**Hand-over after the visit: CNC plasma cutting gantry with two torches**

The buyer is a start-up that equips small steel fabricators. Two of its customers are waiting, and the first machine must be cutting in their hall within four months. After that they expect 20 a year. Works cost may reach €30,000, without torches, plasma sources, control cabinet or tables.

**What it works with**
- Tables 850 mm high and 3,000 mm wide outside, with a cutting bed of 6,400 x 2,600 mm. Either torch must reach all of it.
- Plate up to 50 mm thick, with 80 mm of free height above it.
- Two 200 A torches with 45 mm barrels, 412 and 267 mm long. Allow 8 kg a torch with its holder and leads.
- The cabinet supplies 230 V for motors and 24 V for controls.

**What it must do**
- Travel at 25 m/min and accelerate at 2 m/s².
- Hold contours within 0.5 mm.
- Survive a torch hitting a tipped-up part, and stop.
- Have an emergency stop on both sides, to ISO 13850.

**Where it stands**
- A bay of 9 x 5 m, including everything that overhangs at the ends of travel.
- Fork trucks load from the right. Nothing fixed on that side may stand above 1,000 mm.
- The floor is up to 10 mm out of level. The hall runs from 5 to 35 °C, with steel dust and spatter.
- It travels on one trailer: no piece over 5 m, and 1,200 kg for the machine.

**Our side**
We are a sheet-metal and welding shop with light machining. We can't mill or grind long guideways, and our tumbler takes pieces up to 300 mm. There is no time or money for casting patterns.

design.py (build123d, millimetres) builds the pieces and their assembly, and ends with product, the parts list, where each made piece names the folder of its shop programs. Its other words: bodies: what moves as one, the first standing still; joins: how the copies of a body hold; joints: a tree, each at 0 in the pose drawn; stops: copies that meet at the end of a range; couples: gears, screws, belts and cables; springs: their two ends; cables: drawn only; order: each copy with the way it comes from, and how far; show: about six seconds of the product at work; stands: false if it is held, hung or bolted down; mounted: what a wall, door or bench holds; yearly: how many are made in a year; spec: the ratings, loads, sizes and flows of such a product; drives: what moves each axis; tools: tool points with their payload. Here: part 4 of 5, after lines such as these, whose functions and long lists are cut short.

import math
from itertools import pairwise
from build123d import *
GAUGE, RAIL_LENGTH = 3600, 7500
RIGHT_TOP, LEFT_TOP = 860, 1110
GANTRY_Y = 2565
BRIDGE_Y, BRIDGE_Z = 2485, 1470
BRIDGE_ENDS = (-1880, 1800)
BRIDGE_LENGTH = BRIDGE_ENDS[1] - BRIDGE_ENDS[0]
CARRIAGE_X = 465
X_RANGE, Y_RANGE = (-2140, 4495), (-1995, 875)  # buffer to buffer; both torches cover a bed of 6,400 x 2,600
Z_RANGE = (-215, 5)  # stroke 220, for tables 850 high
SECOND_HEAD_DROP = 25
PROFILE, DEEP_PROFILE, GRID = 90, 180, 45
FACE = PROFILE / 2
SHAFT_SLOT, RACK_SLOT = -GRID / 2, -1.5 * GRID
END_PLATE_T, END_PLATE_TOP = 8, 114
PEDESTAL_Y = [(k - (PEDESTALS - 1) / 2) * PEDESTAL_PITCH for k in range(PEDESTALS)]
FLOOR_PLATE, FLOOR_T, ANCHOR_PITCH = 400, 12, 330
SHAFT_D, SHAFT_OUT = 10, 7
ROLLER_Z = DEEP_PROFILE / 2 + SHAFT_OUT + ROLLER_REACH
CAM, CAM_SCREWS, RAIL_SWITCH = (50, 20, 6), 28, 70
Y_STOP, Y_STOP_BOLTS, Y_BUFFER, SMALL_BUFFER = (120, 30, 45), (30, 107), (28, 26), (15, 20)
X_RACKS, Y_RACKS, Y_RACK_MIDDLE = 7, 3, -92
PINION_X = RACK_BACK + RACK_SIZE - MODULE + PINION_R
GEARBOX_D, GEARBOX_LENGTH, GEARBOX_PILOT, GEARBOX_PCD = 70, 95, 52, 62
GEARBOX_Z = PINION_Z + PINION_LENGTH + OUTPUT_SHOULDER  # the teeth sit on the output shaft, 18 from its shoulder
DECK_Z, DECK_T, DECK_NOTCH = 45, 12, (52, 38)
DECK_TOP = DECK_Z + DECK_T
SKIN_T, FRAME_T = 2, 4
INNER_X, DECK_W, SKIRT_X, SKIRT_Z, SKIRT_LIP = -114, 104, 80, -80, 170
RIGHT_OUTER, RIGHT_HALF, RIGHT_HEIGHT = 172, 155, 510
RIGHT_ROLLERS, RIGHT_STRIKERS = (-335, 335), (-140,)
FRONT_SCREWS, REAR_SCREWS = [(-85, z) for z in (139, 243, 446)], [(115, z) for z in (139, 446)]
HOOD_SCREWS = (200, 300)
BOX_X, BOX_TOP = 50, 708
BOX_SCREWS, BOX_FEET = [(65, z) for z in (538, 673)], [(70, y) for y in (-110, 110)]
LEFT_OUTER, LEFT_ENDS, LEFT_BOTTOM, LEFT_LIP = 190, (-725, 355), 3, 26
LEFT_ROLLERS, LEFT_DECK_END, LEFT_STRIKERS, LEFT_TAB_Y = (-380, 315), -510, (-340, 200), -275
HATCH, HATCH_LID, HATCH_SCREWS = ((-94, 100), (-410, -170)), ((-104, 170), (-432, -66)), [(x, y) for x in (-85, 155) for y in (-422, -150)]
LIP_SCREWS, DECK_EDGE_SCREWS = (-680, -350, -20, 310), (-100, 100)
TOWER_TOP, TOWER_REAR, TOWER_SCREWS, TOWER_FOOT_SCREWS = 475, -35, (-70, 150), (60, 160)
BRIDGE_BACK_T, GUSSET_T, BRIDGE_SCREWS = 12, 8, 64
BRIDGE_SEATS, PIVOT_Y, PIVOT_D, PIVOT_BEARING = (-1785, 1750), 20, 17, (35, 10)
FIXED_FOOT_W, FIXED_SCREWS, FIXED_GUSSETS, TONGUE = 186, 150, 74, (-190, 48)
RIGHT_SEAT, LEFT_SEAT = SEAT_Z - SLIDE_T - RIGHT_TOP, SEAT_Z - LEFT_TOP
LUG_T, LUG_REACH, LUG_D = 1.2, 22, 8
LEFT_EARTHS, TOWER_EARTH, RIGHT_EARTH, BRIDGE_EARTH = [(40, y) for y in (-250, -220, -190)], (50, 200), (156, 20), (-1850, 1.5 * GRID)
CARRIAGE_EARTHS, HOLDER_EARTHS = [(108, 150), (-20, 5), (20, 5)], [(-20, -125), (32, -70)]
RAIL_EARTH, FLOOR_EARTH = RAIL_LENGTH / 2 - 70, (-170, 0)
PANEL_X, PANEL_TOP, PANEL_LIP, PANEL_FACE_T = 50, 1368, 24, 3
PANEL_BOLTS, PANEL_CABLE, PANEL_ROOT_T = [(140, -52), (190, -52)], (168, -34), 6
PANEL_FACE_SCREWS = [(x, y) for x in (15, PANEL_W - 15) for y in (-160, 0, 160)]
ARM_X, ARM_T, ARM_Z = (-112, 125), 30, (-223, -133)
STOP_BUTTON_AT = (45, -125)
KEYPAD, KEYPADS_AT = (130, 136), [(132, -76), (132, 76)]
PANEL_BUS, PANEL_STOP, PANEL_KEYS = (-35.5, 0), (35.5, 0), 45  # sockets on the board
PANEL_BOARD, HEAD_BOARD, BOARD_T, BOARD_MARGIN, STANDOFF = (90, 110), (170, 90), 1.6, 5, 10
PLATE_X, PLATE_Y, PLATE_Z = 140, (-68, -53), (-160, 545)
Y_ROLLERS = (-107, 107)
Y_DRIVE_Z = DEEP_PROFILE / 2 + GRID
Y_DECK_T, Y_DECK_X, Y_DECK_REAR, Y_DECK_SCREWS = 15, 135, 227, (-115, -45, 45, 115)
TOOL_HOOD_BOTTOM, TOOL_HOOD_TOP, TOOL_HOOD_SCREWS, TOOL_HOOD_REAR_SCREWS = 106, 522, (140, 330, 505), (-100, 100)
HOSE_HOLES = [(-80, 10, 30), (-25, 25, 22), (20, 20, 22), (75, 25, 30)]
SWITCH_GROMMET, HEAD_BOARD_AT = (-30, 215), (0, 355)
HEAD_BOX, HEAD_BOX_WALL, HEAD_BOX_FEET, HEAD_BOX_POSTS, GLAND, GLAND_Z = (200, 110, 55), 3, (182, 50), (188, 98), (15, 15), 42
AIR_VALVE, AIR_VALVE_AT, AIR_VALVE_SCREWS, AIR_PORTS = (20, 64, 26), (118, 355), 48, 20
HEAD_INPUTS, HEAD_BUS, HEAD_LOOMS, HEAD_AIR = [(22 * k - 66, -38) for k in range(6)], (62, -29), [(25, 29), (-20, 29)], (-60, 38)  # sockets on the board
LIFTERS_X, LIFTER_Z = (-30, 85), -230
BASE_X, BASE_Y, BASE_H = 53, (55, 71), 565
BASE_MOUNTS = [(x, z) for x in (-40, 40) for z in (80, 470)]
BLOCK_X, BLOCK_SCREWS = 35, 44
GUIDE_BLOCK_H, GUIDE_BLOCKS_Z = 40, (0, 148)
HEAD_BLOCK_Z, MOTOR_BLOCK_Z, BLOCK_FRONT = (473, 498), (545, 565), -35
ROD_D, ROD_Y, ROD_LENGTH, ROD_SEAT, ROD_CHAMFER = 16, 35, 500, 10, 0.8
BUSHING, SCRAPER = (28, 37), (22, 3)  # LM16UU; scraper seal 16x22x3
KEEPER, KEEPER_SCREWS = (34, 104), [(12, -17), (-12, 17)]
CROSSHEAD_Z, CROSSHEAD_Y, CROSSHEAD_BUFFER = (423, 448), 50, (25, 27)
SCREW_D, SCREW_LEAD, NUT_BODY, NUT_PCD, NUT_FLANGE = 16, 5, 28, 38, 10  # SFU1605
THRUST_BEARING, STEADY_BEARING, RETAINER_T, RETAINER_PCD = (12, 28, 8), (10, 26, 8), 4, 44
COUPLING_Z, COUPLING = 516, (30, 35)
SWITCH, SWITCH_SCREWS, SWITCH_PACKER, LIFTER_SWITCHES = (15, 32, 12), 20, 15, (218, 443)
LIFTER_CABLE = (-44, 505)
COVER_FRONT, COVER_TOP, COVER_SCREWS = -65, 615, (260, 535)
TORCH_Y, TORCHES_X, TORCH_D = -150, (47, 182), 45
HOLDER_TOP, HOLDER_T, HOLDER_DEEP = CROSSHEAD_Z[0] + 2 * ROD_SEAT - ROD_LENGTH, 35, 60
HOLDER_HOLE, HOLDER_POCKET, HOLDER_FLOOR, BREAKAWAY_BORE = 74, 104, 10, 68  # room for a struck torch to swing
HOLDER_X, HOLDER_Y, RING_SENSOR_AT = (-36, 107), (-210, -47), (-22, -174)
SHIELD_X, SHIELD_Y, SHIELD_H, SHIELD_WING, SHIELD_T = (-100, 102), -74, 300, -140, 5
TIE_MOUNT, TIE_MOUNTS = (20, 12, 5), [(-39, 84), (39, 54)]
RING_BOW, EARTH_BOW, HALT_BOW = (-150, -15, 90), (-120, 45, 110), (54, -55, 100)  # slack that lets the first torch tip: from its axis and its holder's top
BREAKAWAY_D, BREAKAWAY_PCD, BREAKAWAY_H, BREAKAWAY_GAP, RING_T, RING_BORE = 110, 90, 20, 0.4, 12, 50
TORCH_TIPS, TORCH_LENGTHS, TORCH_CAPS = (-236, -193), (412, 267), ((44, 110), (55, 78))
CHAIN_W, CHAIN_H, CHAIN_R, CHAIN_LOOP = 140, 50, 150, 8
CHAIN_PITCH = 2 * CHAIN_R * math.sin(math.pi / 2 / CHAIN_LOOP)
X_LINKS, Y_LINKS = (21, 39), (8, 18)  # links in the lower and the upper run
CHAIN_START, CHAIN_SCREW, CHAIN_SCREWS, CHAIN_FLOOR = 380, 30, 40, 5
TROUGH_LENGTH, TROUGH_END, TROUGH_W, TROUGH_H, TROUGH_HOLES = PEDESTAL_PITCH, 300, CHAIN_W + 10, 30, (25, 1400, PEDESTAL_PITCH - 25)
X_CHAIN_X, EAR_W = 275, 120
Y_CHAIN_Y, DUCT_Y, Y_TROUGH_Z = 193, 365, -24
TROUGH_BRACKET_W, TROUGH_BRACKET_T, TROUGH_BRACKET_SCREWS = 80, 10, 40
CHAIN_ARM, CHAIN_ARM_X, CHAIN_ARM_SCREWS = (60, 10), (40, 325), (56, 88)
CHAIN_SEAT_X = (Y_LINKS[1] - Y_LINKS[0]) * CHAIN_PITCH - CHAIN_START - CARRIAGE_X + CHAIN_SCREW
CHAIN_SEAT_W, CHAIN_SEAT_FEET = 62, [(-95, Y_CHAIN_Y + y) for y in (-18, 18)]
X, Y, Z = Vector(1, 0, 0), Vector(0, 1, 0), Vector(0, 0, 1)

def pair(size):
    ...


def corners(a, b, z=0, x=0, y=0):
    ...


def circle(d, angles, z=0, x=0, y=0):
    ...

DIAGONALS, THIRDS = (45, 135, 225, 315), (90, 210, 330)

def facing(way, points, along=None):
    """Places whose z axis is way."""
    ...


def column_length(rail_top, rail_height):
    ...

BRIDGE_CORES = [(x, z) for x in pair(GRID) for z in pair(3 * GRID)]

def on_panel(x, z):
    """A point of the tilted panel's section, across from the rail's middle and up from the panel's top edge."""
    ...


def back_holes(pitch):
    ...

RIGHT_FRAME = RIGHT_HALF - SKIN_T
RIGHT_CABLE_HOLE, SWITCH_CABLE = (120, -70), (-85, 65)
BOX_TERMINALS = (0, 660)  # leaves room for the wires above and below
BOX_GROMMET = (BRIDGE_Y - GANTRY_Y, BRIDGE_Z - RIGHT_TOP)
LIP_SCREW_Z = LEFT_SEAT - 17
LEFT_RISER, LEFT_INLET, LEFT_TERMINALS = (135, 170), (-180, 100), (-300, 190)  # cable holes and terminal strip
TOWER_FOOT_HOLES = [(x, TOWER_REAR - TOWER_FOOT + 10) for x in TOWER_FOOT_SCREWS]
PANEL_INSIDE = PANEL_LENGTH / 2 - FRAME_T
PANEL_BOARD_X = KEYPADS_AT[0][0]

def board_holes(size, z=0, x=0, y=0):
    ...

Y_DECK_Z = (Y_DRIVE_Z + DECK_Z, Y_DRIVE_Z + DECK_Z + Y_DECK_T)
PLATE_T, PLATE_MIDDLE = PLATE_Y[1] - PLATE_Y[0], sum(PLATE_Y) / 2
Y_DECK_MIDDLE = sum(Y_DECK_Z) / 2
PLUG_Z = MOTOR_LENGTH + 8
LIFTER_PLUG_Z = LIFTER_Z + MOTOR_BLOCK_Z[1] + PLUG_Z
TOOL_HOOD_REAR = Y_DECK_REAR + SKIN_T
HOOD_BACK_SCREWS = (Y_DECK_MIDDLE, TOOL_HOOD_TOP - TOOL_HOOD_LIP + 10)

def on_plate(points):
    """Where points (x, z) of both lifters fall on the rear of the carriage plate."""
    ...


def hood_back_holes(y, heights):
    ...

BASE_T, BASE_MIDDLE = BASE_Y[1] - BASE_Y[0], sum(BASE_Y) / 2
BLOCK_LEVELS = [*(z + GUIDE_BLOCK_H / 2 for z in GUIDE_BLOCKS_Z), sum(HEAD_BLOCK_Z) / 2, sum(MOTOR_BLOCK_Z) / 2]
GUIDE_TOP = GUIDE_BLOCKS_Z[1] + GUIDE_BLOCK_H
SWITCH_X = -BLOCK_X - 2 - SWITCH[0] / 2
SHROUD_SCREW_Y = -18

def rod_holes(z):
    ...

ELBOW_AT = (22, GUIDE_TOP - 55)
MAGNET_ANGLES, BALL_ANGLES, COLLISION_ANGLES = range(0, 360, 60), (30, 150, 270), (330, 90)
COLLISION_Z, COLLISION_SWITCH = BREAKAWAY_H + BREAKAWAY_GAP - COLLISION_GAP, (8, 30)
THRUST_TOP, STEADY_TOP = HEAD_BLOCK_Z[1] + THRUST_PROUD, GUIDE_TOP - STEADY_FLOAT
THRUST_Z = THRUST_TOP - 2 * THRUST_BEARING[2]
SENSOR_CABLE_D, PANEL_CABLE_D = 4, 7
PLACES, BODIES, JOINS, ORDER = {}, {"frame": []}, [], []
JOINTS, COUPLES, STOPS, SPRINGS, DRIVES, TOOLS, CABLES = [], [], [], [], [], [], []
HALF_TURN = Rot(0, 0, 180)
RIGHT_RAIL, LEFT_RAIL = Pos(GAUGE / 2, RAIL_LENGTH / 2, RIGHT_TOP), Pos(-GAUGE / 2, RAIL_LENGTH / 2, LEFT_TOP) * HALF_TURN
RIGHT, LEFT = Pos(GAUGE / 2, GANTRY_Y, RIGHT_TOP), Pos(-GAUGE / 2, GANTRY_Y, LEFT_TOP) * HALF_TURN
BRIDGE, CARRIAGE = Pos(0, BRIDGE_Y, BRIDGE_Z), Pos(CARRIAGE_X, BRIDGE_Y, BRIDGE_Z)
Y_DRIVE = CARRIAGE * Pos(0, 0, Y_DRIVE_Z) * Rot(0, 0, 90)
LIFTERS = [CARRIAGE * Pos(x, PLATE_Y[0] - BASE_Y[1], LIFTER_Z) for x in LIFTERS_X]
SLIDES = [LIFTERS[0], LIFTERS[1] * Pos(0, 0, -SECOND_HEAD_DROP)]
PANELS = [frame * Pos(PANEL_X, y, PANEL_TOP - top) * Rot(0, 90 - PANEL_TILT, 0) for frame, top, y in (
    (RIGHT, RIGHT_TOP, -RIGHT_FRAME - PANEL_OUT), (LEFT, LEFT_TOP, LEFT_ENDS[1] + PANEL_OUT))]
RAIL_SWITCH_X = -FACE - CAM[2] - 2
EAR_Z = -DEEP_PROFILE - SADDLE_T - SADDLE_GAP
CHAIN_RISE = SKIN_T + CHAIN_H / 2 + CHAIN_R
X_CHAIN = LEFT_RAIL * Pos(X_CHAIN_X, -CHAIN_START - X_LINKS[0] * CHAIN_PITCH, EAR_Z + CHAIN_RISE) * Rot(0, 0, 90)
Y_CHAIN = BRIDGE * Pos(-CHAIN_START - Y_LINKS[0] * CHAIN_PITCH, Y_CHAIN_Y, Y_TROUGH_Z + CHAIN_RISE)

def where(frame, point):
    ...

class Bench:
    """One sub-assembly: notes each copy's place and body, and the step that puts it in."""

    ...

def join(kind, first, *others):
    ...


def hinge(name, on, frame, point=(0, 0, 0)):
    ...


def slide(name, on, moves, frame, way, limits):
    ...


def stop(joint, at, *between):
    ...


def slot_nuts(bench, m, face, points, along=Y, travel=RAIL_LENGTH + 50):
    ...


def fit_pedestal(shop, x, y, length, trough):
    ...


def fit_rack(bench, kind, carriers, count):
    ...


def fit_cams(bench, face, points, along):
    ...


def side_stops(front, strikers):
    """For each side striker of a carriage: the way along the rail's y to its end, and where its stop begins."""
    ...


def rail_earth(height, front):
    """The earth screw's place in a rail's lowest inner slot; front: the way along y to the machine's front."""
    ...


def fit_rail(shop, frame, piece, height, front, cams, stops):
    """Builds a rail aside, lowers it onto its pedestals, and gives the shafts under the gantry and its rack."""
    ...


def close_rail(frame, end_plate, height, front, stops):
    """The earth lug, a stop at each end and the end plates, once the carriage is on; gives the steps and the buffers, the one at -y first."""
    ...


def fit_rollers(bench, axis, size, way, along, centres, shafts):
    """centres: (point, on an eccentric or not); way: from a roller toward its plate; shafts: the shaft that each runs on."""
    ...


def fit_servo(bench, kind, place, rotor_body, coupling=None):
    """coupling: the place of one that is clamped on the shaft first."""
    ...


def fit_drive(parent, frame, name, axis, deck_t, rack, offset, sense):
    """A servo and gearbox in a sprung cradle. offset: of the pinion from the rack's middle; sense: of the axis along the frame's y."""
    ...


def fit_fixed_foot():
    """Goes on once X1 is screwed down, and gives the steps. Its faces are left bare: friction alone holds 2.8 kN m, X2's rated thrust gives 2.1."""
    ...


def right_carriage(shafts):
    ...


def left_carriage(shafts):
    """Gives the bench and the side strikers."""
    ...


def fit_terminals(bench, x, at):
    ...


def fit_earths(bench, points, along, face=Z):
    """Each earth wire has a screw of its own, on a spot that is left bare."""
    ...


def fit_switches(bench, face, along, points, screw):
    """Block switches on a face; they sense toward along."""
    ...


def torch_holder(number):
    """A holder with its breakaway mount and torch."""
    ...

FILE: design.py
def lifter(number):
    name, lift, spindle = f"Z{number + 1}", f"lift {number + 1}", f"Z{number + 1} screw"
    bench, drop = Bench(LIFTERS[number], "carriage"), SECOND_HEAD_DROP * number
    block_screws = lambda z: bench.fasten("Cap screw M6x20", Y, [(x, BASE_Y[1] - 7, z) for x in pair(BLOCK_SCREWS)])

    def fit_bearing(on, kind, z):
        """A push fit in its H7 seat; gives the inner ring."""
        inner, outer = on.copy(f"{kind} inner ring", Pos(0, 0, z), spindle), on.copy(f"{kind} outer ring", Pos(0, 0, z), "carriage")
        on.step([inner, outer], Z, 70)
        return inner

    bench.put("Lifter base")
    for z in GUIDE_BLOCKS_Z:
        guide = bench.put("Guide block", Pos(0, 0, z), -Y)
        if z == GUIDE_BLOCKS_Z[0]:
            join("press", guide, *bench.fasten("Rod scraper", -Z, rod_holes(GUIDE_BLOCK_H - BUSHING[1] - 0.1), 10))
        block_screws(z + GUIDE_BLOCK_H / 2)
        face = z + GUIDE_BLOCK_H
        bench.fasten("Ball bushing", Z, rod_holes(face - BUSHING[1] - 0.1), 45)
        if face == GUIDE_TOP:
            steady = fit_bearing(bench, "Steady bearing", STEADY_TOP - STEADY_BEARING[2])
        bench.put("Bushing keeper", Pos(0, 0, face), Z, 20)
        bench.fasten("Button screw M4x8", Z, [(x, y, face + SKIN_T) for x, y in KEEPER_SCREWS], 20)

    works = Bench(LIFTERS[number], lift)
    bottom, top = (z - drop for z in CROSSHEAD_Z)
    screw, nut = works.copy("Ball screw", body=spindle), works.copy("Ball nut", Pos(0, 0, top))
    works.step([screw, nut], Z, 100)
    works.put("Crosshead", Pos(0, 0, bottom), -Z, 300)
    works.fasten("Cap screw M5x20", Z, circle(NUT_PCD, DIAGONALS, top + NUT_FLANGE))
    upper, = works.fasten("Small buffer", Z, [(*CROSSHEAD_BUFFER, top)], 20)
    lower, = works.fasten("Small buffer", -Z, [(*CROSSHEAD_BUFFER, bottom)], 20)
    works.put_all("Lifter rod", [Pos(p) for p in rod_holes(bottom + ROD_SEAT - ROD_LENGTH)], -Z, 30)
    works.fasten("Cap screw M8x30", Z, rod_holes(top))
    thrust = works.put("Thrust block", Pos(0, 0, HEAD_BLOCK_Z[0]), Z, 70, "carriage")
    join("press", screw, steady, *(fit_bearing(works, "Thrust bearing", THRUST_Z + k * THRUST_BEARING[2]) for k in range(2)))  # on k5 journals
    works.put("Bearing retainer", Pos(0, 0, THRUST_TOP), Z, 50, "carriage")
    works.fasten("Cap screw M4x12", Z, circle(RETAINER_PCD, DIAGONALS, THRUST_TOP + RETAINER_T), body="carriage")
    works.put("Shaft nut", Pos(0, 0, THRUST_TOP), Z, 50, spindle)
    bench.take(works, Z, 320)
    block_screws(BLOCK_LEVELS[2])
    bench.put("Motor block", Pos(0, 0, MOTOR_BLOCK_Z[0]), Z, 30)
    block_screws(BLOCK_LEVELS[3])
    stator, rotor, coupling = fit_servo(bench, "Brake servo", Pos(0, 0, MOTOR_BLOCK_Z[1]), spindle, Pos(0, 0, COUPLING_Z))
    join("clamp", coupling, screw, rotor)
    bench.put_all("Switch packer", facing(-Y, [(SWITCH_X, BASE_Y[0], z) for z in LIFTER_SWITCHES], X), -Y, 30)
    fit_switches(bench, -Y, X, [(SWITCH_X, BASE_Y[0] - SWITCH_PACKER, z) for z in LIFTER_SWITCHES], 35)

    cover, shroud = Bench(LIFTERS[number], "carriage"), Bench(LIFTERS[number], "carriage")
    join("weld", cover.put("Lifter cover"), cover.put("Lifter cover side", way=-X))  # TIG, ground flush
    join("weld", shroud.put("Guide shroud"), shroud.put("Shroud side", way=-X))
    if number == 1:
        shroud.put("Conduit elbow", facing(-Y, [(ELBOW_AT[0], -BASE_Y[0] - SKIN_T, ELBOW_AT[1])], X)[0], -Y, 20)
        shroud.fasten("Thin nut M12x1", Y, [(ELBOW_AT[0], -BASE_Y[0], ELBOW_AT[1])], 20)
    bench.take(cover, -Y, 150)
    bench.take(shroud, -Y, 130)
    for side in (-1, 1):
        bench.fasten("Button screw M4x8", X * side, [(side * (BLOCK_X + SKIN_T), SHROUD_SCREW_Y, z) for z in BLOCK_LEVELS[:2]], 20)
    outer = (-1, 1)[number]  # no key fits between the two covers
    bench.fasten("Button screw M4x8", X * outer, [(outer * (BASE_X + SKIN_T), BASE_MIDDLE, z) for z in COVER_SCREWS], 20)
    bench.take(torch_holder(number), -Z, 400)
    bench.fasten("Cap screw M8x30", -Z, rod_holes(HOLDER_TOP - HOLDER_T + 10 - drop), body=lift)

    limits = [z + drop for z in Z_RANGE]
    slide(name, "carriage", lift, SLIDES[number], Z, limits)
    stop(name, limits[0], lower, guide)
    stop(name, limits[1], upper, thrust)
    hinge(spindle, "carriage", LIFTERS[number], (0, 0, THRUST_Z))
    COUPLES.append({"follows": spindle, "drive": name, "ratio": -360 / SCREW_LEAD, "between": [screw, nut], "unit": True})
    # 0.64 N m rated, 1.9 peak; lead 5 at 90%; 3000 rpm
    DRIVES.append({"joint": name, "by": [stator, rotor], "rated": 720, "peak": 2150, "speed": 250, "brake": True})
    return bench


def tool_carriage(shafts):
    bench = Bench(CARRIAGE, "carriage")
    plate = bench.put("Carriage plate")
    bench.put("Carriage deck", way=Y)
    fit_earths(bench, [(x, y, Y_DECK_Z[1]) for x, y in CARRIAGE_EARTHS], Y)
    bench.fasten("Countersunk screw M8x35", -Y, [(x, PLATE_Y[0], Y_DECK_MIDDLE) for x in Y_DECK_SCREWS])
    centres = [((x, -GRID / 2, side * ROLLER_Z), side < 0) for side in (1, -1) for x in Y_ROLLERS]
    fit_rollers(bench, "Y", "Short", -Y, X, centres, [shaft for shaft in shafts for _ in Y_ROLLERS])
    for side in (-1, 1):
        fit_switches(bench, X * side, Y, [(side * PLATE_X, PLATE_MIDDLE, RACK_SLOT)], 20)
    for unit in reversed([lifter(0), lifter(1)]):
        bench.take(unit, -Y, 200)
    bench.fasten("Cap screw M6x25", Y, on_plate(BASE_MOUNTS), 30)
    on_rear = lambda at: Bench(CARRIAGE * facing(Y, [(at[0], PLATE_Y[1], at[1])], -X)[0], "carriage")
    case, valve = on_rear(HEAD_BOARD_AT), on_rear(AIR_VALVE_AT)
    case.put("Head box")
    case.fasten("Cap screw M4x12", Z, corners(*HEAD_BOX_FEET, HEAD_BOX_WALL), 70)
    case.put("Head board", Pos(0, 0, STANDOFF))
    case.fasten("Button screw M3x6", Z, board_holes(HEAD_BOARD, STANDOFF + BOARD_T), 60)
    case.put("Head box lid", Pos(0, 0, HEAD_BOX[2]), Z, 20)
    case.fasten("Cap screw M4x12", Z, corners(*HEAD_BOX_POSTS, HEAD_BOX[2] + HEAD_BOX_WALL), 20)
    valve.put("Air valve")
    valve.fasten("Cap screw M3x35", Z, [(0, y, AIR_VALVE[2]) for y in pair(AIR_VALVE_SCREWS)])
    bench.steps += case.steps + valve.steps
    return bench, plate


SEAT_HOLES = [[(seat + x, z - DEEP_PROFILE / 2) for x, z in back_holes(pitch)] for seat, pitch in zip(BRIDGE_SEATS, (FIXED_SCREWS, BRIDGE_SCREWS))]


def bridge():
    """The bridge with its guides, rack, tool carriage and stops."""
    bench, middle = Bench(BRIDGE, "gantry"), sum(BRIDGE_ENDS) / 2
    along = Pos(middle, 0, 0) * Rot(0, 0, 90)
    bench.put("Bridge", along)
    shafts = []
    for side in (1, -1):
        slot = along * Pos(-GRID / 2, 0, side * DEEP_PROFILE / 2) * Rot(0, 90 - 90 * side, 0)
        holder = bench.put("Bridge shaft holder", slot, X, BRIDGE_LENGTH + 50)
        shafts.append(bench.put("Bridge shaft", slot * Pos(0, 0, SHAFT_OUT), Z * side, 20))
        join("press", holder, shafts[-1])
    rear = Bench(BRIDGE * Pos(Y_RACK_MIDDLE, 0, Y_DRIVE_Z) * Rot(0, 0, 90), "gantry")
    rack = fit_rack(rear, "Bridge", 1, Y_RACKS)
    bench.steps += rear.steps
    slot_nuts(bench, 8, Y, [(x, FACE, RACK_SLOT) for x in TROUGH_NUTS], X, BRIDGE_LENGTH)
    for side, holes in zip((-1, 1), SEAT_HOLES):
        slot_nuts(bench, 8, Y, [(x, FACE, z) for x, z in holes], X * side, 200)
    ends = [CARRIAGE_X + travel + side * PLATE_X for side, travel in zip((-1, 1), Y_RANGE)]
    # A switch rides on its cam for the last 39 mm: it homes the axis and slows it, and work ends 8 short of the buffer.
    fit_cams(bench, -Y, [(x - side * 8, -FACE, RACK_SLOT) for side, x in zip((-1, 1), ends)], X)
    carriage, plate = tool_carriage(shafts)
    bench.take(carriage, X, 1600)
    carriage.steps = []
    fit_drive(carriage, Y_DRIVE, "Y", "Y", Y_DECK_T, rack, Y_RACK_MIDDLE - CARRIAGE_X, -1)
    carriage.put("Chain seat", way=Z)
    carriage.fasten("Cap screw M6x16", Z, [(x, y, Y_DECK_Z[1] + FRAME_T) for x, y in CHAIN_SEAT_FEET])
    bench.steps += carriage.steps
    for side, x, travel, z in zip((-1, 1), ends, Y_RANGE, (-GRID / 2, 1.5 * GRID)):
        root = x + side * Y_BUFFER[1]
        bolts = lambda y: [(root + side * u, y, z) for u in Y_STOP_BOLTS]
        slot_nuts(bench, 8, -Y, bolts(-FACE), X * side, 350)
        bench.put("Bridge stop", facing(-Y, [(root, -FACE, z)], X * side)[0], -Y)
        bench.fasten("Hex bolt M8x40", -Y, bolts(-FACE - Y_STOP[1]))
        stop("Y", travel, plate, *bench.fasten("Bridge buffer", -X * side, [(root, -FACE - Y_STOP[1] / 2, z)], 20))
    earth = [(BRIDGE_EARTH[0], -FACE, BRIDGE_EARTH[1])]
    slot_nuts(bench, 6, -Y, earth, -X, 60)
    fit_earths(bench, earth, -Z, -Y)
    for side, x in zip((-1, 1), BRIDGE_ENDS):
        bench.put("Bridge end plate", Pos(x, 0, 0) * Rot(0, 0, side * 90), X * side)
        bench.fasten("Hex bolt M12x30", X * side, [(x + side * END_PLATE_T, y, z) for y, z in BRIDGE_CORES])
        bench.fasten("Bridge grommet", X * side, [(x + side * END_PLATE_T, 0, 0)], 20)
    return bench


TROUGH_BRACKETS = [-x for x in TROUGH_HOLES[:2]]
TROUGH_NUTS = [x + dx for x in TROUGH_BRACKETS for dx in pair(TROUGH_BRACKET_SCREWS)]


def fit_chain(piece, place, links, fixed, towing, bolt):
    """Bolts a chain's anchor in its trough and its other end on what tows it; gives the steps. bolt: its length, and the towing piece's thickness."""
    bench = Bench(place, towing)
    ends = [(count * CHAIN_PITCH + CHAIN_SCREW, z - CHAIN_H / 2) for count, z in zip(links, pair(2 * CHAIN_R))]

    def bolt_down(x, z, length, under, body):
        bench.fasten(f"Countersunk screw M6x{length}", Z, [(x, y, z + CHAIN_FLOOR) for y in pair(CHAIN_SCREWS)], 28, body)
        bench.fasten("Lock nut M6", -Z, [(x, y, z - under) for y in pair(CHAIN_SCREWS)], 15, body)

    bench.put("Chain anchor", Pos(ends[0][0], 0, ends[0][1]), Z, 40, fixed)
    bolt_down(*ends[0], 16, SKIN_T, fixed)
    bench.steps.append({"put": [bench.copy(piece)], "in_place": "threaded"})  # it is unrolled into the trough
    bolt_down(*ends[1], *bolt, towing)
    return bench.steps


def fit_troughs():
    rail_side = Bench(LEFT_RAIL, "frame")
    starts = PEDESTAL_Y[1:-1]
    for y in starts:
        rail_side.put("Trough", Pos(X_CHAIN_X, y, EAR_Z) * Rot(0, 0, -90))
    rail_side.put("Trough end", Pos(X_CHAIN_X, PEDESTAL_Y[0], EAR_Z) * Rot(0, 0, -90))
    seats = [y - u for y in starts for u in TROUGH_HOLES[::2]] + [PEDESTAL_Y[0] - TROUGH_HOLES[0]]
    rail_side.fasten("Button screw M5x10", Z, [(X_CHAIN_X + x, y, EAR_Z + SKIN_T) for y in seats for x in pair(CHAIN_SCREWS)], 20)
    rail_side.put("Base connector", Pos(X_CHAIN_X, starts[-1], EAR_Z))
    rail_side.fasten("Button screw M5x12", Z, [(X_CHAIN_X + x, starts[-1] + TROUGH_HOLES[0], EAR_Z + 4) for x in pair(CHAIN_SCREWS)], 20)
    behind = Bench(BRIDGE, "gantry")
    behind.put_all("Trough bracket", [Pos(x, 0, 0) for x in TROUGH_BRACKETS], Y)
    behind.fasten("Cap screw M8x20", Y, [(x, FACE + TROUGH_BRACKET_T, RACK_SLOT) for x in TROUGH_NUTS], 20)
    behind.put_all("Trough", [Pos(0, y, Y_TROUGH_Z) * HALF_TURN for y in (Y_CHAIN_Y, DUCT_Y)], Z, 40)
    behind.fasten("Button screw M5x10", Z, [(x, y + v, Y_TROUGH_Z + SKIN_T) for x in TROUGH_BRACKETS for y in (Y_CHAIN_Y, DUCT_Y) for v in pair(CHAIN_SCREWS)], 20)
    return (rail_side.steps + behind.steps + fit_chain("X energy chain", X_CHAIN, X_LINKS, "frame", "gantry", (25, CHAIN_ARM[1]))
            + fit_chain("Y energy chain", Y_CHAIN, Y_LINKS, "gantry", "carriage", (16, FRAME_T)))


def fit_panel(bench, frame, top, wall_y, out):
    """out: the way along y from the carriage's front wall to its panel."""
    box = Bench(frame, "gantry")
    shell = box.put("Panel shell")
    join("press", shell, *box.fasten("Clinch nut", -Z, [(x, y, -PANEL_FACE_T - SKIN_T) for x, y in PANEL_FACE_SCREWS], 5))
    ends = [box.put(piece, Pos(0, side * (PANEL_INSIDE + t / 2), 0), Y * side) for piece, side, t in (("Panel root", -out, PANEL_ROOT_T), ("Panel end", out, FRAME_T))]
    join("weld", shell, *ends)  # TIG, ground flush
    bench.put("Panel arm", Pos(0, wall_y + out * ARM_T / 2, top), Y * out)
    bench.take(box, Y * out, 100)
    through = lambda points, y: [(u, wall_y + out * y, top + v) for u, v in (on_panel(*p) for p in points)]
    bench.fasten("Cap screw M8x50", Y * out, through(PANEL_BOLTS, ARM_T + PANEL_ROOT_T), 60)
    bench.fasten("Lock nut M8", -Y * out, through(PANEL_BOLTS, -FRAME_T), 12)
    join("glue", ends[0], *bench.fasten("Cable bush", Y * out, through([PANEL_CABLE], ARM_T + PANEL_ROOT_T), 50))
    front = Bench(frame, "gantry")
    face = front.put("Panel face")
    join("press", face, *front.put_all("Standoff", facing(-Z, board_holes(PANEL_BOARD, 0, PANEL_BOARD_X)), Z, 20))
    for piece, at in zip(("Function keypad", "Number keypad")[::-out], KEYPADS_AT):
        join("glue", face, front.put(piece, Pos(*at, 0), Z, 20))
    front.put("Stop button", Pos(*STOP_BUTTON_AT, 0), Z, 30)
    front.put("Contact block", facing(-Z, [(*STOP_BUTTON_AT, -PANEL_FACE_T)], X)[0], -Z, 30)
    front.put("Panel board", Pos(PANEL_BOARD_X, 0, -STANDOFF) * Rot(0, 180, 0), -Z, 30)
    front.fasten("Button screw M3x6", -Z, board_holes(PANEL_BOARD, -STANDOFF - BOARD_T, PANEL_BOARD_X), 20)
    lid = Bench(frame, "gantry")
    lid.take(front, Z, 80)
    lid.fasten("Button screw M4x8", Z, [(x, y, 0) for x, y in PANEL_FACE_SCREWS], 20)
    bench.steps += lid.steps


def cover_right():
    """Gives the steps and the rear hood."""
    bench = Bench(RIGHT, "gantry")
    fit_panel(bench, PANELS[0], PANEL_TOP - RIGHT_TOP, -RIGHT_FRAME, -1)
    bench.put("Right cover", way=X, travel=320)
    hoods = bench.put_all("Roller hood", [Pos(), HALF_TURN], Z, 110)
    bench.fasten("Button screw M4x6", -Y, [(x, -RIGHT_HALF, z) for x, z in FRONT_SCREWS], 20)
    bench.fasten("Button screw M4x6", Y, [(x, RIGHT_HALF, z) for x, z in REAR_SCREWS], 20)
    for side in (-1, 1):
        bench.fasten("Button screw M4x8", X * side, [(side * (DECK_W + SKIN_T), way * y, DECK_Z + DECK_T / 2) for y in HOOD_SCREWS for way in (-1, 1)], 20)
    bench.put("Box wall", way=Z, travel=220)
    bench.fasten("Cap screw M5x16", Z, [(x, y, RIGHT_SEAT + FRAME_T) for x, y in BOX_FEET], 20)
    bench.fasten("Box grommet", X, [(BOX_X + FRAME_T, *BOX_GROMMET)], 20)
    fit_terminals(bench, BOX_X + FRAME_T, BOX_TERMINALS)
    bench.put("Box hood", way=X, travel=140)
    for side in (-1, 1):
        bench.fasten("Button screw M4x6", Y * side, [(x, side * RIGHT_HALF, z) for x, z in BOX_SCREWS], 20)
    return bench.steps, hoods[0]


def cover_left():
    bench = Bench(LEFT, "gantry")
    fit_panel(bench, PANELS[1], PANEL_TOP - LEFT_TOP, LEFT_ENDS[1], 1)
    bench.put("Left cover", way=X, travel=150)
    bench.fasten("Button screw M4x6", X, [(LEFT_OUTER, y, LIP_SCREW_Z) for y in LIP_SCREWS], 20)
    bench.fasten("Button screw M4x8", X, [(LEFT_OUTER, y, DECK_Z + DECK_T / 2) for y in DECK_EDGE_SCREWS], 20)
    bench.put("Hatch lid", Pos(0, 0, LEFT_SEAT), Z, 20)
    bench.fasten("Button screw M4x6", Z, [(x, y, LEFT_SEAT + SKIN_T) for x, y in HATCH_SCREWS], 20)
    tower = Bench(LEFT, "gantry")
    shell = tower.put("Tower shell")
    join("weld", shell, tower.put("Tower front", Pos(0, LEFT_ENDS[1], 0), Y), tower.put("Tower rear", Pos(0, TOWER_REAR, 0), -Y))  # TIG, ground flush
    bench.take(tower, Z, 260)
    bench.fasten("Button screw M4x6", Y, [(x, LEFT_ENDS[1] + SKIN_T, LIP_SCREW_Z) for x in TOWER_SCREWS], 20)
    bench.fasten("Button screw M4x6", Z, [(x, y, LEFT_SEAT + SKIN_T) for x, y in TOWER_FOOT_HOLES], 20)
    return bench.steps


def cover_tool_carriage():
    bench, hood = Bench(CARRIAGE, "carriage"), Bench(CARRIAGE, "carriage")
    wrap = hood.put("Tool hood")
    join("press", wrap, *hood.fasten("Clinch nut", -Y, hood_back_holes(Y_DECK_REAR - SKIN_T, HOOD_BACK_SCREWS[1:]), 10))
    for piece, side in (("Left hood side", -1), ("Right hood side", 1)):
        join("weld", wrap, hood.put(piece, Pos(side * (PLATE_X + SKIN_T / 2), 0, 0), X * side))  # TIG, ground flush
        hood.fasten("Wire grommet", X * side, [(side * (PLATE_X + SKIN_T), *SWITCH_GROMMET)], 20)
    for x, y, d in HOSE_HOLES:
        hood.fasten("Lead grommet" if d > 25 else "Hose grommet", Z, [(x, y, TOOL_HOOD_TOP)], 20)
    bench.take(hood, Z, 450)
    for side in (-1, 1):
        bench.fasten("Button screw M5x10", X * side, [(side * (PLATE_X + SKIN_T), PLATE_MIDDLE, z) for z in TOOL_HOOD_SCREWS], 20)
    bench.put("Hood back", way=Y, travel=30)
    bench.fasten("Button screw M4x8", Y, hood_back_holes(TOOL_HOOD_REAR, HOOD_BACK_SCREWS), 20)
    return bench.steps


def assemble():
    """Fills the lists above, from the floor up."""
    shop = Bench(Pos(), "frame")
    slide("X", "frame", "gantry", Pos(0, GANTRY_Y, RIGHT_TOP), Y, X_RANGE)
    slide("Y", "gantry", "carriage", CARRIAGE, X, Y_RANGE)
    for y in PEDESTAL_Y:
        fit_pedestal(shop, GAUGE / 2, y, column_length(RIGHT_TOP, PROFILE), False)
        fit_pedestal(shop, -GAUGE / 2, y, column_length(LEFT_TOP, DEEP_PROFILE), y > PEDESTAL_Y[0])
    home = GANTRY_Y - RAIL_LENGTH / 2
    trips = (home + X_RANGE[0] + 20, home + X_RANGE[1] - 20)
    right_stops, left_stops = side_stops(-1, RIGHT_STRIKERS), side_stops(1, LEFT_STRIKERS)
    right_shafts, right_rack = fit_rail(shop, RIGHT_RAIL, "Right rail", PROFILE, -1, trips, right_stops)
    left_shafts, left_rack = fit_rail(shop, LEFT_RAIL, "Left rail", DEEP_PROFILE, 1, [LEFT_TAB_Y - y for y in trips], left_stops)
    left, left_strikers = left_carriage(left_shafts)
    shop.take(left, -Y, 3400)
    right, right_strikers = right_carriage(right_shafts)
    shop.take(right, -Y, 3100)
    on_gantry = Bench(Pos(), "gantry")
    fit_drive(on_gantry, LEFT, "X1", "X", DECK_T, left_rack, -home, -1)
    fit_drive(on_gantry, RIGHT, "X2", "X", DECK_T, right_rack, home, 1)
    on_gantry.steps += fit_fixed_foot()
    on_gantry.take(bridge(), Z, 900)
    on_gantry.fasten("Cap screw M8x25", Y, [(x, BRIDGE_Y + FACE + BRIDGE_BACK_T, BRIDGE_Z + z) for holes in SEAT_HOLES for x, z in holes], 30)
    right_ends, right_buffers = close_rail(RIGHT_RAIL, "Right end plate", PROFILE, -1, right_stops)
    left_ends, left_buffers = close_rail(LEFT_RAIL, "Left end plate", DEEP_PROFILE, 1, left_stops)
    right_covers, rear_hood = cover_right()
    left_covers = cover_left()
    troughs = fit_troughs()
    for at, *pieces in (*zip(X_RANGE, [*right_strikers, rear_hood], right_buffers), *zip(X_RANGE[::-1], left_strikers, left_buffers)):
        stop("X", at, *pieces)
    hood = cover_tool_carriage()
    ORDER.extend(shop.steps + on_gantry.steps + right_ends + left_ends + right_covers + left_covers + troughs + hood)


assemble()


# ================================================================ cables
# Supply rails, all by way of the base connector; the control cabinet and the plasma sources are left out:
#   servo power  five 230 V drives, each behind a 10 A breaker; 2.8 A (8.4 A peak) to X1, X2, Y; 1.6 A (4.8 A peak) to Z1, Z2
#   24 V, 2 A    field supply, fused in the cabinet and on the head board; control cable: switches, sensors, valves
#   24 V, 0.5 A  logic supply, isolated from the field supply; control cable: the three boards, each with its fuse and 5 V regulator
#   24 V, 0.3 A  for each Z brake, from its drive's brake output
#   arc          200 A at 160 V from each plasma source, in its screened torch lead with the coolant; the second lead holds its gas too
#   earth        10 mm2 to the left carriage, and from there to the bridge, the right carriage and the tool carriage; from the tool
#                carriage's deck through each loom to a lug on its holder; each rail to the site's earth on its front floor plate
# The cables are tied to the combs at both ends of each chain
# What reaches what:
#   X1, X2, Y motor and encoder        its drive; one hybrid cable, 4 x 1 mm2 with earth, and a screened encoder pair
#   Z1, Z2 motor, encoder and brake    its drive; one hybrid cable with a brake pair too
#   X1 and X2 limit switch             the drive's limit input; sensor cable to the near terminal strip, then the control cable
#   Y and Z limit switches             opto-coupled inputs of the head board; a sensor cable each
#   gas valves, ring sensor, halt 1    two relay outputs and two opto-coupled inputs of the head board; the signal cable in the first loom
#   probes, halt 2                     three opto-coupled inputs; the signal cable in the second loom
#   halt 1 and 2                       a head's two collision switches in series, and the ring's touch output; the board passes both lines
#                                      straight on to the drives' quick-stop inputs
#   plasma and shield gas, torch 1     two hoses through both chains and the first loom, a valve each, a hose from each valve to the torch
#   probe cylinders                    6 bar through both chains to the air valve, on the board's third output; a hose in the second loom
#   keypads                            scanned by their panel board; the three boards share RS-485 in the screened control cable
#   stop buttons                       two channels in series through both panel boards and the cabinet's own button to its safety relay.
#                                      Stop category 1: arc and gas go off and all drives brake at peak current, 11 mm from 500 mm/s; 0.2 s
#                                      later the relay takes the torque off and drops the Z brakes. A drive without power shorts its motor.
#                                      The same stop trips when X1 and X2 are 2 mm apart.
LEAD_D, MOTOR_CABLE_D, EARTH_D, GAS_HOSE_D, AIR_HOSE_D = 24, 9, 6, 6, 4
# Lanes across a chain, between its separators: the hoses keep the torch leads 26 from the nearest cable.
LEAD_LANES, GAS_LANES, AIR_LANE, CABLE_LANES, CABLE_LAYER = (-45.5, -14.5), (5.5, 17.5), 11.5, (28.5, 41.5, 54.5), 8.5
GREY, BLACK, GREEN = "#766c62 plastic", "#2e2824 plastic", "#2f3a34 plastic"
RED, EARTH, FREE = "#7a1c18 plastic", "#7f9a22 plastic", 1000


def on(body, frame, *points, bend=None):
    """Corners of a cable's way; bend: their radius, if more than the least."""
    return [(body, Vector(where(frame, point)), bend) for point in points]


def cable(d, finish, *legs):
    """Rounds the corners, to three diameters at least where there is room."""
    bodies, points, radii = zip(*(corner for leg in legs for corner in leg))
    runs = [b - a for a, b in pairwise(points)]
    ways = [run.normalized() for run in runs]
    slopes = [math.tan(math.radians(a.get_angle(b)) / 2) for a, b in pairwise(ways)]
    least = [1e-9, *(1e-9 + 3.2 * d * slope for slope in slopes), 1e-9]
    through = [(bodies[0], points[0], ways[0])]
    for k in range(1, len(points) - 1):
        room = min(runs[k - 1].length * least[k] / (least[k - 1] + least[k]), runs[k].length * least[k] / (least[k] + least[k + 1]))
        reach = min((radii[k] or 3.2 * d) * slopes[k - 1], room)
        through += [(bodies[k], points[k] - ways[k - 1] * reach, ways[k - 1]), (bodies[k], points[k] + ways[k] * reach, ways[k])]
    through.append((bodies[-1], points[-1], ways[-1]))
    through = [a for a, b in pairwise(through) if (b[1] - a[1]).length > 0.5] + through[-1:]
    CABLES.append({"d": d, "finish": finish, "through": [[body, [round(v, 2) for v in point], [round(v, 4) for v in way]] for body, point, way in through]})


def in_chain(frame, body, side, out):
    """Round a chain's loop, in the lane that lies side across it and out from its middle."""
    r = CHAIN_R + out
    return on(body, frame, (-r, side, -r), (-r, side, r), bend=r)


def to_gantry(side, out):
    """From the base connector along the trough and through the X chain."""
    return on("frame", LEFT_RAIL, (X_CHAIN_X - side, PEDESTAL_Y[-2] + 40, EAR_Z + SKIN_T + CHAIN_H / 2 - out)) + in_chain(X_CHAIN, "gantry", side, out)


X_EXIT_Z = EAR_Z + CHAIN_RISE + CHAIN_R
Y_ENTRY_Z, Y_EXIT_Z = Y_TROUGH_Z + CHAIN_RISE - CHAIN_R, Y_TROUGH_Z + CHAIN_RISE + CHAIN_R
LEFT_DUCT = (GANTRY_Y - BRIDGE_Y - DUCT_Y, BRIDGE_Z + Y_ENTRY_Z - LEFT_TOP)
JOG, JOG_IN, JOG_DOWN = (CHAIN_SEAT_X + 38, -PLATE_X - 4), 34, 42  # the cables leave the Y chain forward and down, under the leads and into the hood


def along_bridge(side, out):
    """Along the duct, round into the trough and through the Y chain."""
    r = (DUCT_Y - Y_CHAIN_Y) / 2 - side
    return on("gantry", BRIDGE, (r, DUCT_Y - side, Y_ENTRY_Z + out), (r, Y_CHAIN_Y + side, Y_ENTRY_Z + out), bend=r) + in_chain(Y_CHAIN, "carriage", side, -out)


def to_carriage(side, out):
    y, z = LEFT_DUCT
    return to_gantry(side, out) + on("gantry", LEFT, (X_CHAIN_X - side, y + side, X_EXIT_Z + out), (X_CHAIN_X - side, y + side, z + out), bend=80) + along_bridge(side, out)


def at_inlet(x, spot):
    """In line with a spot of the grommet in the left side."""
    return x, LEFT_INLET[0] + spot[0], LEFT_INLET[1] + spot[1]


def into_left(side, spot):
    """From a lower lane of the X chain to the grommet in the left side."""
    x, y, z = at_inlet(X_CHAIN_X - side, spot)
    return to_gantry(side, -CABLE_LAYER) + on("gantry", LEFT, (x, y - 90, X_EXIT_Z - CABLE_LAYER), (x, y, z))


def out_of_left(side, spot):
    """From that grommet up the left side, into a lower lane of the duct and on to the tool carriage."""
    (y, z), x = LEFT_DUCT, LEFT_OUTER + 14
    return (on("gantry", LEFT, at_inlet(x + 18, spot), (x, LEFT_INLET[0] + spot[0] - 15, 180), (x, y + side, 255))
            + on("gantry", LEFT, (x, y + side, z - CABLE_LAYER), bend=65) + along_bridge(side, -CABLE_LAYER))


def through_bridge(dy, dz=0):
    """Up the riser in the left tower and through the hollow bridge."""
    x, y, z = LEFT_RISER[0] - dy, LEFT_RISER[1] + dz, BRIDGE_Z - LEFT_TOP + dz
    return on("gantry", LEFT, (x, y, 165 - 2 * dz), (x, y, z), (x, GANTRY_Y - BRIDGE_Y + dy, z))


def into_panel(frame, out):
    """From the carriage's wall to the panel board's bus socket."""
    x, z = PANEL_CABLE
    edge, height = PANEL_BOARD_X + PANEL_BOARD[0] / 2, -STANDOFF - BOARD_T - 4
    return on("gantry", frame, (x, -out * 140, z), (edge + 26, -out * 70, height), (edge + 26, 0, height), (edge, 0, height))


def to_rail_switch(frame, tab):
    x, y, tail = SWITCH_CABLE[0], tab + SWITCH_CABLE[1], RAIL_SWITCH_X - RAIL_SWITCH
    return on("gantry", frame, (x, y, 110), (x, y, -20), (tail - 22, y, -20), (tail - 22, tab, RACK_SLOT), (tail, tab, RACK_SLOT))


HEAD_SOCKETS_Y = PLATE_Y[1] + STANDOFF + BOARD_T + 7


def at_head_board(socket, reach):
    """From a socket on the head board through its gland, and reach further."""
    x, y, z = HEAD_BOARD_AT[0] - socket[0], PLATE_Y[1] + GLAND_Z, HEAD_BOARD_AT[1]
    return on("carriage", CARRIAGE, (x, HEAD_SOCKETS_Y, z + socket[1]), (x, y, z + socket[1]), (x, y, z + math.copysign(HEAD_BOX[1] / 2 + GLAND[1] + reach, socket[1])))

def wire_gantry():
    left, right = (lambda *points: on("gantry", LEFT, *points)), (lambda *points: on("gantry", RIGHT, *points))
    plug = (PINION_X, -22, GEARBOX_Z + GEARBOX_LENGTH + PLUG_Z)
    left_terminal = lambda dy, z: left((INNER_X + 20, LEFT_TERMINALS[0] + dy, LEFT_TERMINALS[1] - 22), (INNER_X + 20, LEFT_TERMINALS[0] + dy, z))
    box_terminal = lambda dy, z: right((BOX_X + 20, BOX_TERMINALS[0] + dy, BOX_TERMINALS[1] - 22), (BOX_X + 20, BOX_TERMINALS[0] + dy, z))
    (drop_x, drop_y), (box_y, box_z) = RIGHT_CABLE_HOLE, BOX_GROMMET
    x2, x1, control, onward = (10, -6), (0, -6), (-10, -6), (5, 12)
    panel_x, panel_z = on_panel(*PANEL_CABLE)
    cable(MOTOR_CABLE_D, GREEN, into_left(CABLE_LANES[1], x1), left(at_inlet(PINION_X, x1), (PINION_X, -60, plug[2]), plug))
    cable(MOTOR_CABLE_D, GREEN, into_left(CABLE_LANES[0], x2), left(at_inlet(140, x2), (140, -95, 165)), through_bridge(-5),
          right((drop_x, box_y + 5, box_z), (drop_x, box_y + 5, RIGHT_SEAT + 40), (drop_x, drop_y, RIGHT_SEAT + 5), (drop_x, drop_y, 400), (PINION_X, drop_y, plug[2]), plug))
    cable(MOTOR_CABLE_D, GREY, into_left(CABLE_LANES[2], control), left(at_inlet(60, control)), left_terminal(0, 94)[::-1])
    cable(MOTOR_CABLE_D, GREY, left_terminal(20, 125), left((0, -200, 140), (0, LEFT_RISER[1], 165)), through_bridge(5),
          right((drop_x + 20, box_y - 5, box_z), (drop_x + 20, 0, box_z)), box_terminal(0, box_z)[::-1])
    cable(PANEL_CABLE_D, GREY, left_terminal(40, 130), left((-50, -170, 180), (-50, 170, 180), (panel_x, 250, PANEL_TOP - LEFT_TOP + panel_z)), into_panel(PANELS[1], 1))
    cable(PANEL_CABLE_D, GREY, box_terminal(-30, 570), right((drop_x - 14, drop_y, 540), (drop_x - 14, drop_y, 400), (panel_x, drop_y, PANEL_TOP - RIGHT_TOP + panel_z)), into_panel(PANELS[0], -1))
    cable(SENSOR_CABLE_D, BLACK, left_terminal(60, 145), to_rail_switch(LEFT, LEFT_TAB_Y))
    cable(SENSOR_CABLE_D, BLACK, box_terminal(30, 560), right((drop_x, drop_y + 15, 535), (drop_x, drop_y + 15, 440), (*SWITCH_CABLE, 300)), to_rail_switch(RIGHT, 0))
    y, z = Y_CHAIN_Y + CABLE_LANES[2], Y_EXIT_Z + CABLE_LAYER
    cable(PANEL_CABLE_D, GREY, left_terminal(-20, 112), left(at_inlet(60, onward)), out_of_left(CABLE_LANES[2], onward),
          on("carriage", CARRIAGE, (JOG[0] + 4, y, z), (JOG[1] + 4, y - JOG_IN, z - JOG_DOWN), (-85, y - JOG_IN, z - JOG_DOWN), (-85, 60, z - JOG_DOWN)), at_head_board(HEAD_BUS, 30)[::-1])
    for frame in PANELS:
        z, (stop_x, stop_y) = -STANDOFF - BOARD_T - 4, STOP_BUTTON_AT
        edge = PANEL_BOARD_X - PANEL_BOARD[0] / 2
        cable(SENSOR_CABLE_D, BLACK, on("gantry", frame, (stop_x, stop_y + 15, -30), (stop_x, 0, z), (edge, 0, z)))
        for x, y in KEYPADS_AT:
            header = math.copysign(PANEL_KEYS, y)
            cable(1, GREY, on("gantry", frame, (x, y, 0), (x, y, -30), (x, header, -30), (x, header, z - 4)))


def from_lug(body, frame, point, along, face=Z, reach=22):
    """Straight out of an earth lug's barrel."""
    end = Vector(point) + along * LUG_REACH + face * (LUG_D / 2 + 0.2)
    return on(body, frame, end, end + along * reach)


def wire_earths():
    left, right = (lambda *points: on("gantry", LEFT, *points)), (lambda *points: on("gantry", RIGHT, *points))
    (box_y, box_z), above, way_in, way_out = BOX_GROMMET, 7.5, (4, -16), (-6, 12)
    onward, supply, across = (from_lug("gantry", LEFT, (x, y, DECK_TOP), X, reach=30) for x, y in LEFT_EARTHS)
    cable(EARTH_D, EARTH, into_left(AIR_LANE, way_in), left(at_inlet(140, way_in)), supply[::-1])
    x = RIGHT_EARTH[0]
    cable(EARTH_D, EARTH, across, left((122, -150, 70), (122, -125, 150), (140, -70, 150), (140, 100, 150)), through_bridge(0, above),
          right((x, box_y, box_z + above), (x, box_y, RIGHT_SEAT + 40)), from_lug("gantry", RIGHT, (*RIGHT_EARTH, RIGHT_SEAT), -Y, reach=35)[::-1])
    (x, y), lane = CARRIAGE_EARTHS[0], Y_CHAIN_Y + AIR_LANE
    cable(EARTH_D, EARTH, onward, left((115, -230, 112), at_inlet(145, way_out)), out_of_left(AIR_LANE, way_out),
          on("carriage", CARRIAGE, (x, lane, Y_EXIT_Z + CABLE_LAYER)), from_lug("carriage", CARRIAGE, (x, y, Y_DECK_Z[1]), Y, reach=lane - y - LUG_REACH)[::-1])
    cable(EARTH_D, EARTH, from_lug("gantry", LEFT, (*TOWER_EARTH, LEFT_SEAT), -Y), from_lug("gantry", BRIDGE, (BRIDGE_EARTH[0], -FACE, BRIDGE_EARTH[1]), -Z, -Y)[::-1])
    for frame, height, front in ((RIGHT_RAIL, PROFILE, -1), (LEFT_RAIL, DEEP_PROFILE, 1)):
        floor = (FLOOR_EARTH[0], front * PEDESTAL_Y[-1], FLOOR_T - frame.position.Z)
        drop = on("frame", frame, *((-95, front * (RAIL_EARTH + 42), z) for z in (-height - 50, floor[2] + 250)), bend=FREE)
        cable(EARTH_D, EARTH, from_lug("frame", frame, rail_earth(height, front), Y * front, -X), drop, from_lug("frame", frame, floor, Y * front, reach=60)[::-1])


def wire_carriage():
    inside = lambda *points: on("carriage", CARRIAGE, *points)
    low, y_plug, plug_y = Y_EXIT_Z - CABLE_LAYER - JOG_DOWN, Y_DRIVE_Z + GEARBOX_Z + GEARBOX_LENGTH + PLUG_Z, PLATE_Y[0] - BASE_Y[1] + 22
    to_lifter = lambda x, plug: [(x, 45, 330), (x, 40, LIFTER_PLUG_Z), (x, -5, LIFTER_PLUG_Z), (plug, -42, LIFTER_PLUG_Z), (plug, plug_y, LIFTER_PLUG_Z)]
    ways = [to_lifter(-52, LIFTERS_X[0]), [(62, PINION_X, y_plug), (22, PINION_X, y_plug)], to_lifter(130, LIFTERS_X[1])]
    for side, way in zip(CABLE_LANES, ways):
        y = Y_CHAIN_Y + side
        cable(MOTOR_CABLE_D, GREEN, to_carriage(side, CABLE_LAYER), inside((JOG[0], y, low + JOG_DOWN), (JOG[1], y - JOG_IN, low), (way[0][0], y - JOG_IN, low), *way))
    coil = Vector(AIR_VALVE_AT[0], PLATE_Y[1] + AIR_VALVE[2] / 2, AIR_VALVE_AT[1] + AIR_VALVE[1] / 2)
    cable(SENSOR_CABLE_D, BLACK, at_head_board(HEAD_AIR, 16), inside(coil + Z * 50, coil))
    for side, socket in zip((1, -1), HEAD_INPUTS[::5]):
        x, y, past = side * (PLATE_X + 8), PLATE_Y[0] + 2.5, -FACE - Y_STOP[1] - 5
        cable(SENSOR_CABLE_D, BLACK, at_head_board(socket, 60), inside((side * 115, *SWITCH_GROMMET), (side * (PLATE_X + 20), *SWITCH_GROMMET), (x, past, 170), (x, past, RACK_SLOT + 36),
                                                                      (x, y, RACK_SLOT + SWITCH[1] / 2)))
    for frame, sockets in zip(LIFTERS[::-1], (HEAD_INPUTS[1:3], HEAD_INPUTS[3:5])):
        (x, z), (lower, upper), y = LIFTER_CABLE, (z + SWITCH[1] / 2 for z in LIFTER_SWITCHES), BASE_Y[0] - SWITCH_PACKER - SWITCH[2] / 2
        cable(SENSOR_CABLE_D, BLACK, at_head_board(sockets[0], 45),
              on("carriage", frame, (x, 101, z - 35), (x, 101, z + 2.5), (x, y - 14, z + 2.5), (x, y - 14, lower + 60), (x, y, lower + 20), (x, y, lower)))
        cable(SENSOR_CABLE_D, BLACK, at_head_board(sockets[1], 52), on("carriage", frame, (x, 96, z - 42), (x, 96, z - 2.5), (x, y, z - 2.5), (x, y, upper)))


def hanging(*points):
    return on("carriage", CARRIAGE, *points, bend=FREE)


def alongside(way, offset):
    """A way that keeps its distance from another."""
    runs = [(b[1] - a[1]).normalized() for a, b in pairwise(way)]
    for (body, point, bend), before, after in zip(way, runs[:1] + runs, runs + runs[-1:]):
        offset -= before * (offset.dot(before + after) / before.dot(before + after))
        yield body, point + offset, bend


def loom(d, hole, way, *contents):
    """A sleeve from a grommet in the hood. contents: (diameter, finish, its way to the sleeve's mouth, its place in the sleeve)."""
    way = hanging((*hole, TOOL_HOOD_TOP - 10)) + way
    cable(d, GREY, way)
    for size, finish, start, (x, y) in contents:
        mouth = on("carriage", CARRIAGE, (hole[0] + x, hole[1] + y, TOOL_HOOD_TOP - 40))
        cable(size, finish, start, mouth, alongside(way, Vector(x, y)))


def up_from_deck(lug):
    way = from_lug("carriage", CARRIAGE, (*lug, Y_DECK_Z[1]), Y)
    return way + [("carriage", way[-1][1] + Z * 200, None)]


TORCH_INLETS = [tip + length + 14 for tip, length in zip(TORCH_TIPS, TORCH_LENGTHS)]


def wire_collision(number, depth):
    """Links a head's two switches along the pocket's wall; gives the way of their cable to under the holder's rear."""
    at = lambda d, angle, z: circle(d, [angle], HOLDER_TOP + z, TORCHES_X[number], TORCH_Y)[0]
    fixed = lambda *points: on(f"lift {number + 1}", SLIDES[number], *points)
    (a, b), tail, wall = COLLISION_ANGLES, COLLISION_Z - COLLISION_SWITCH[1], HOLDER_POCKET - SENSOR_CABLE_D
    cable(SENSOR_CABLE_D, BLACK, fixed(at(BREAKAWAY_PCD, a, tail), *(at(wall, angle, tail - 18) for angle in (a, 10, 50, b - 4)), at(BREAKAWAY_PCD, b - 3, tail)))
    return fixed(at(BREAKAWAY_PCD, b + 3, tail), at(BREAKAWAY_PCD, b + 3, -depth - 12))


def wire_first_head():
    """The lead and the loom arch over the hood and hang down in loops. The manifold tips with a struck torch, so the wires from the holder reach it in bows."""
    inside, first = (lambda *points: on("carriage", CARRIAGE, *points)), (lambda *points: on("lift 1", SLIDES[0], *points, bend=FREE))
    (lead, sleeve), x, y, manifold = (p[:2] for p in HOSE_HOLES[:2]), TORCHES_X[0], TORCH_Y, TORCH_INLETS[0] - 64
    cable(LEAD_D, GREY, to_carriage(LEAD_LANES[0], 0), inside((lead[0], Y_CHAIN_Y + LEAD_LANES[0], Y_EXIT_Z), (*lead, 470)),
          hanging((*lead, 605), (-50, -160, 605), (45, -260, 455), (160, -286, 283), (302, -314, 85), (17, -289, 55)), first((x, y, TORCH_INLETS[0])))
    gases = [(GAS_HOSE_D, BLACK, to_carriage(side, CABLE_LAYER) + inside(*((sleeve[0] + dx, Y_CHAIN_Y + side, z) for z in (Y_EXIT_Z - CABLE_LAYER, 380))), (dx, 4))
             for side, dx in zip(GAS_LANES, (-3.5, 3.5))]
    loom(18, sleeve, hanging((*sleeve, 615), (25, -150, 600), (128, -240, 440), (175, -245, 215), (110, -250, 120), (-60, -262, 135)) + first((x - 54, y, manifold + 130), (x - 54, y, manifold + 52)),
         *gases, (PANEL_CABLE_D, GREY, at_head_board(HEAD_LOOMS[0], 15), (-3.5, -3)), (EARTH_D, EARTH, up_from_deck(CARRIAGE_EARTHS[1]), (3.5, -3)))
    cable(8, BLACK, first((x - 54, y - 49, manifold + 13), (x - 54, y - 85, manifold + 13), (x - 48, y - 36, manifold + 250), (x + 48, y - 44, manifold + 270), (x + 58, y - 30, manifold + 130), (x + 54, y, manifold + 52)))
    for port, (dx, dy) in ((-12, (-12, -16)), (54, (16, -12))):
        cable(GAS_HOSE_D, BLACK, first((x + port, y - 49, manifold + 13), (x + port, y - 76, manifold + 13), (x + port, y - 62, manifold + 115), (x + dx, y + dy, manifold + 115), (x + dx, y + dy, manifold + 50)))
    to_manifold = lambda dx, dy: first((x + dx, y + dy, manifold - 50), (x + dx, y + dy, manifold - 18))
    bow = lambda dx, dy, z: first((x + dx, y + dy, HOLDER_TOP + z))
    left_tie, right_tie = ((x + u + 8, SHIELD_Y - TIE_MOUNT[2] - 4, HOLDER_TOP + z) for u, z in TIE_MOUNTS)
    cable(SENSOR_CABLE_D, BLACK, first((*RING_SENSOR_AT, HOLDER_TOP), (*RING_SENSOR_AT, HOLDER_TOP + 40)), bow(*RING_BOW), to_manifold(-54, -6))
    cable(EARTH_D, EARTH, from_lug("lift 1", SLIDES[0], (*HOLDER_EARTHS[0], HOLDER_TOP), Y, reach=19), on("lift 1", SLIDES[0], left_tie), bow(*EARTH_BOW), to_manifold(-54, 6))
    beside = (HOLDER_X[1] - 2, SHIELD_Y - 10)
    cable(SENSOR_CABLE_D, BLACK, wire_collision(0, HOLDER_DEEP), on("lift 1", SLIDES[0], (*beside, HOLDER_TOP - HOLDER_DEEP - 12), (*beside, HOLDER_TOP + 10), right_tie),
          bow(*HALT_BOW), to_manifold(54, 0))
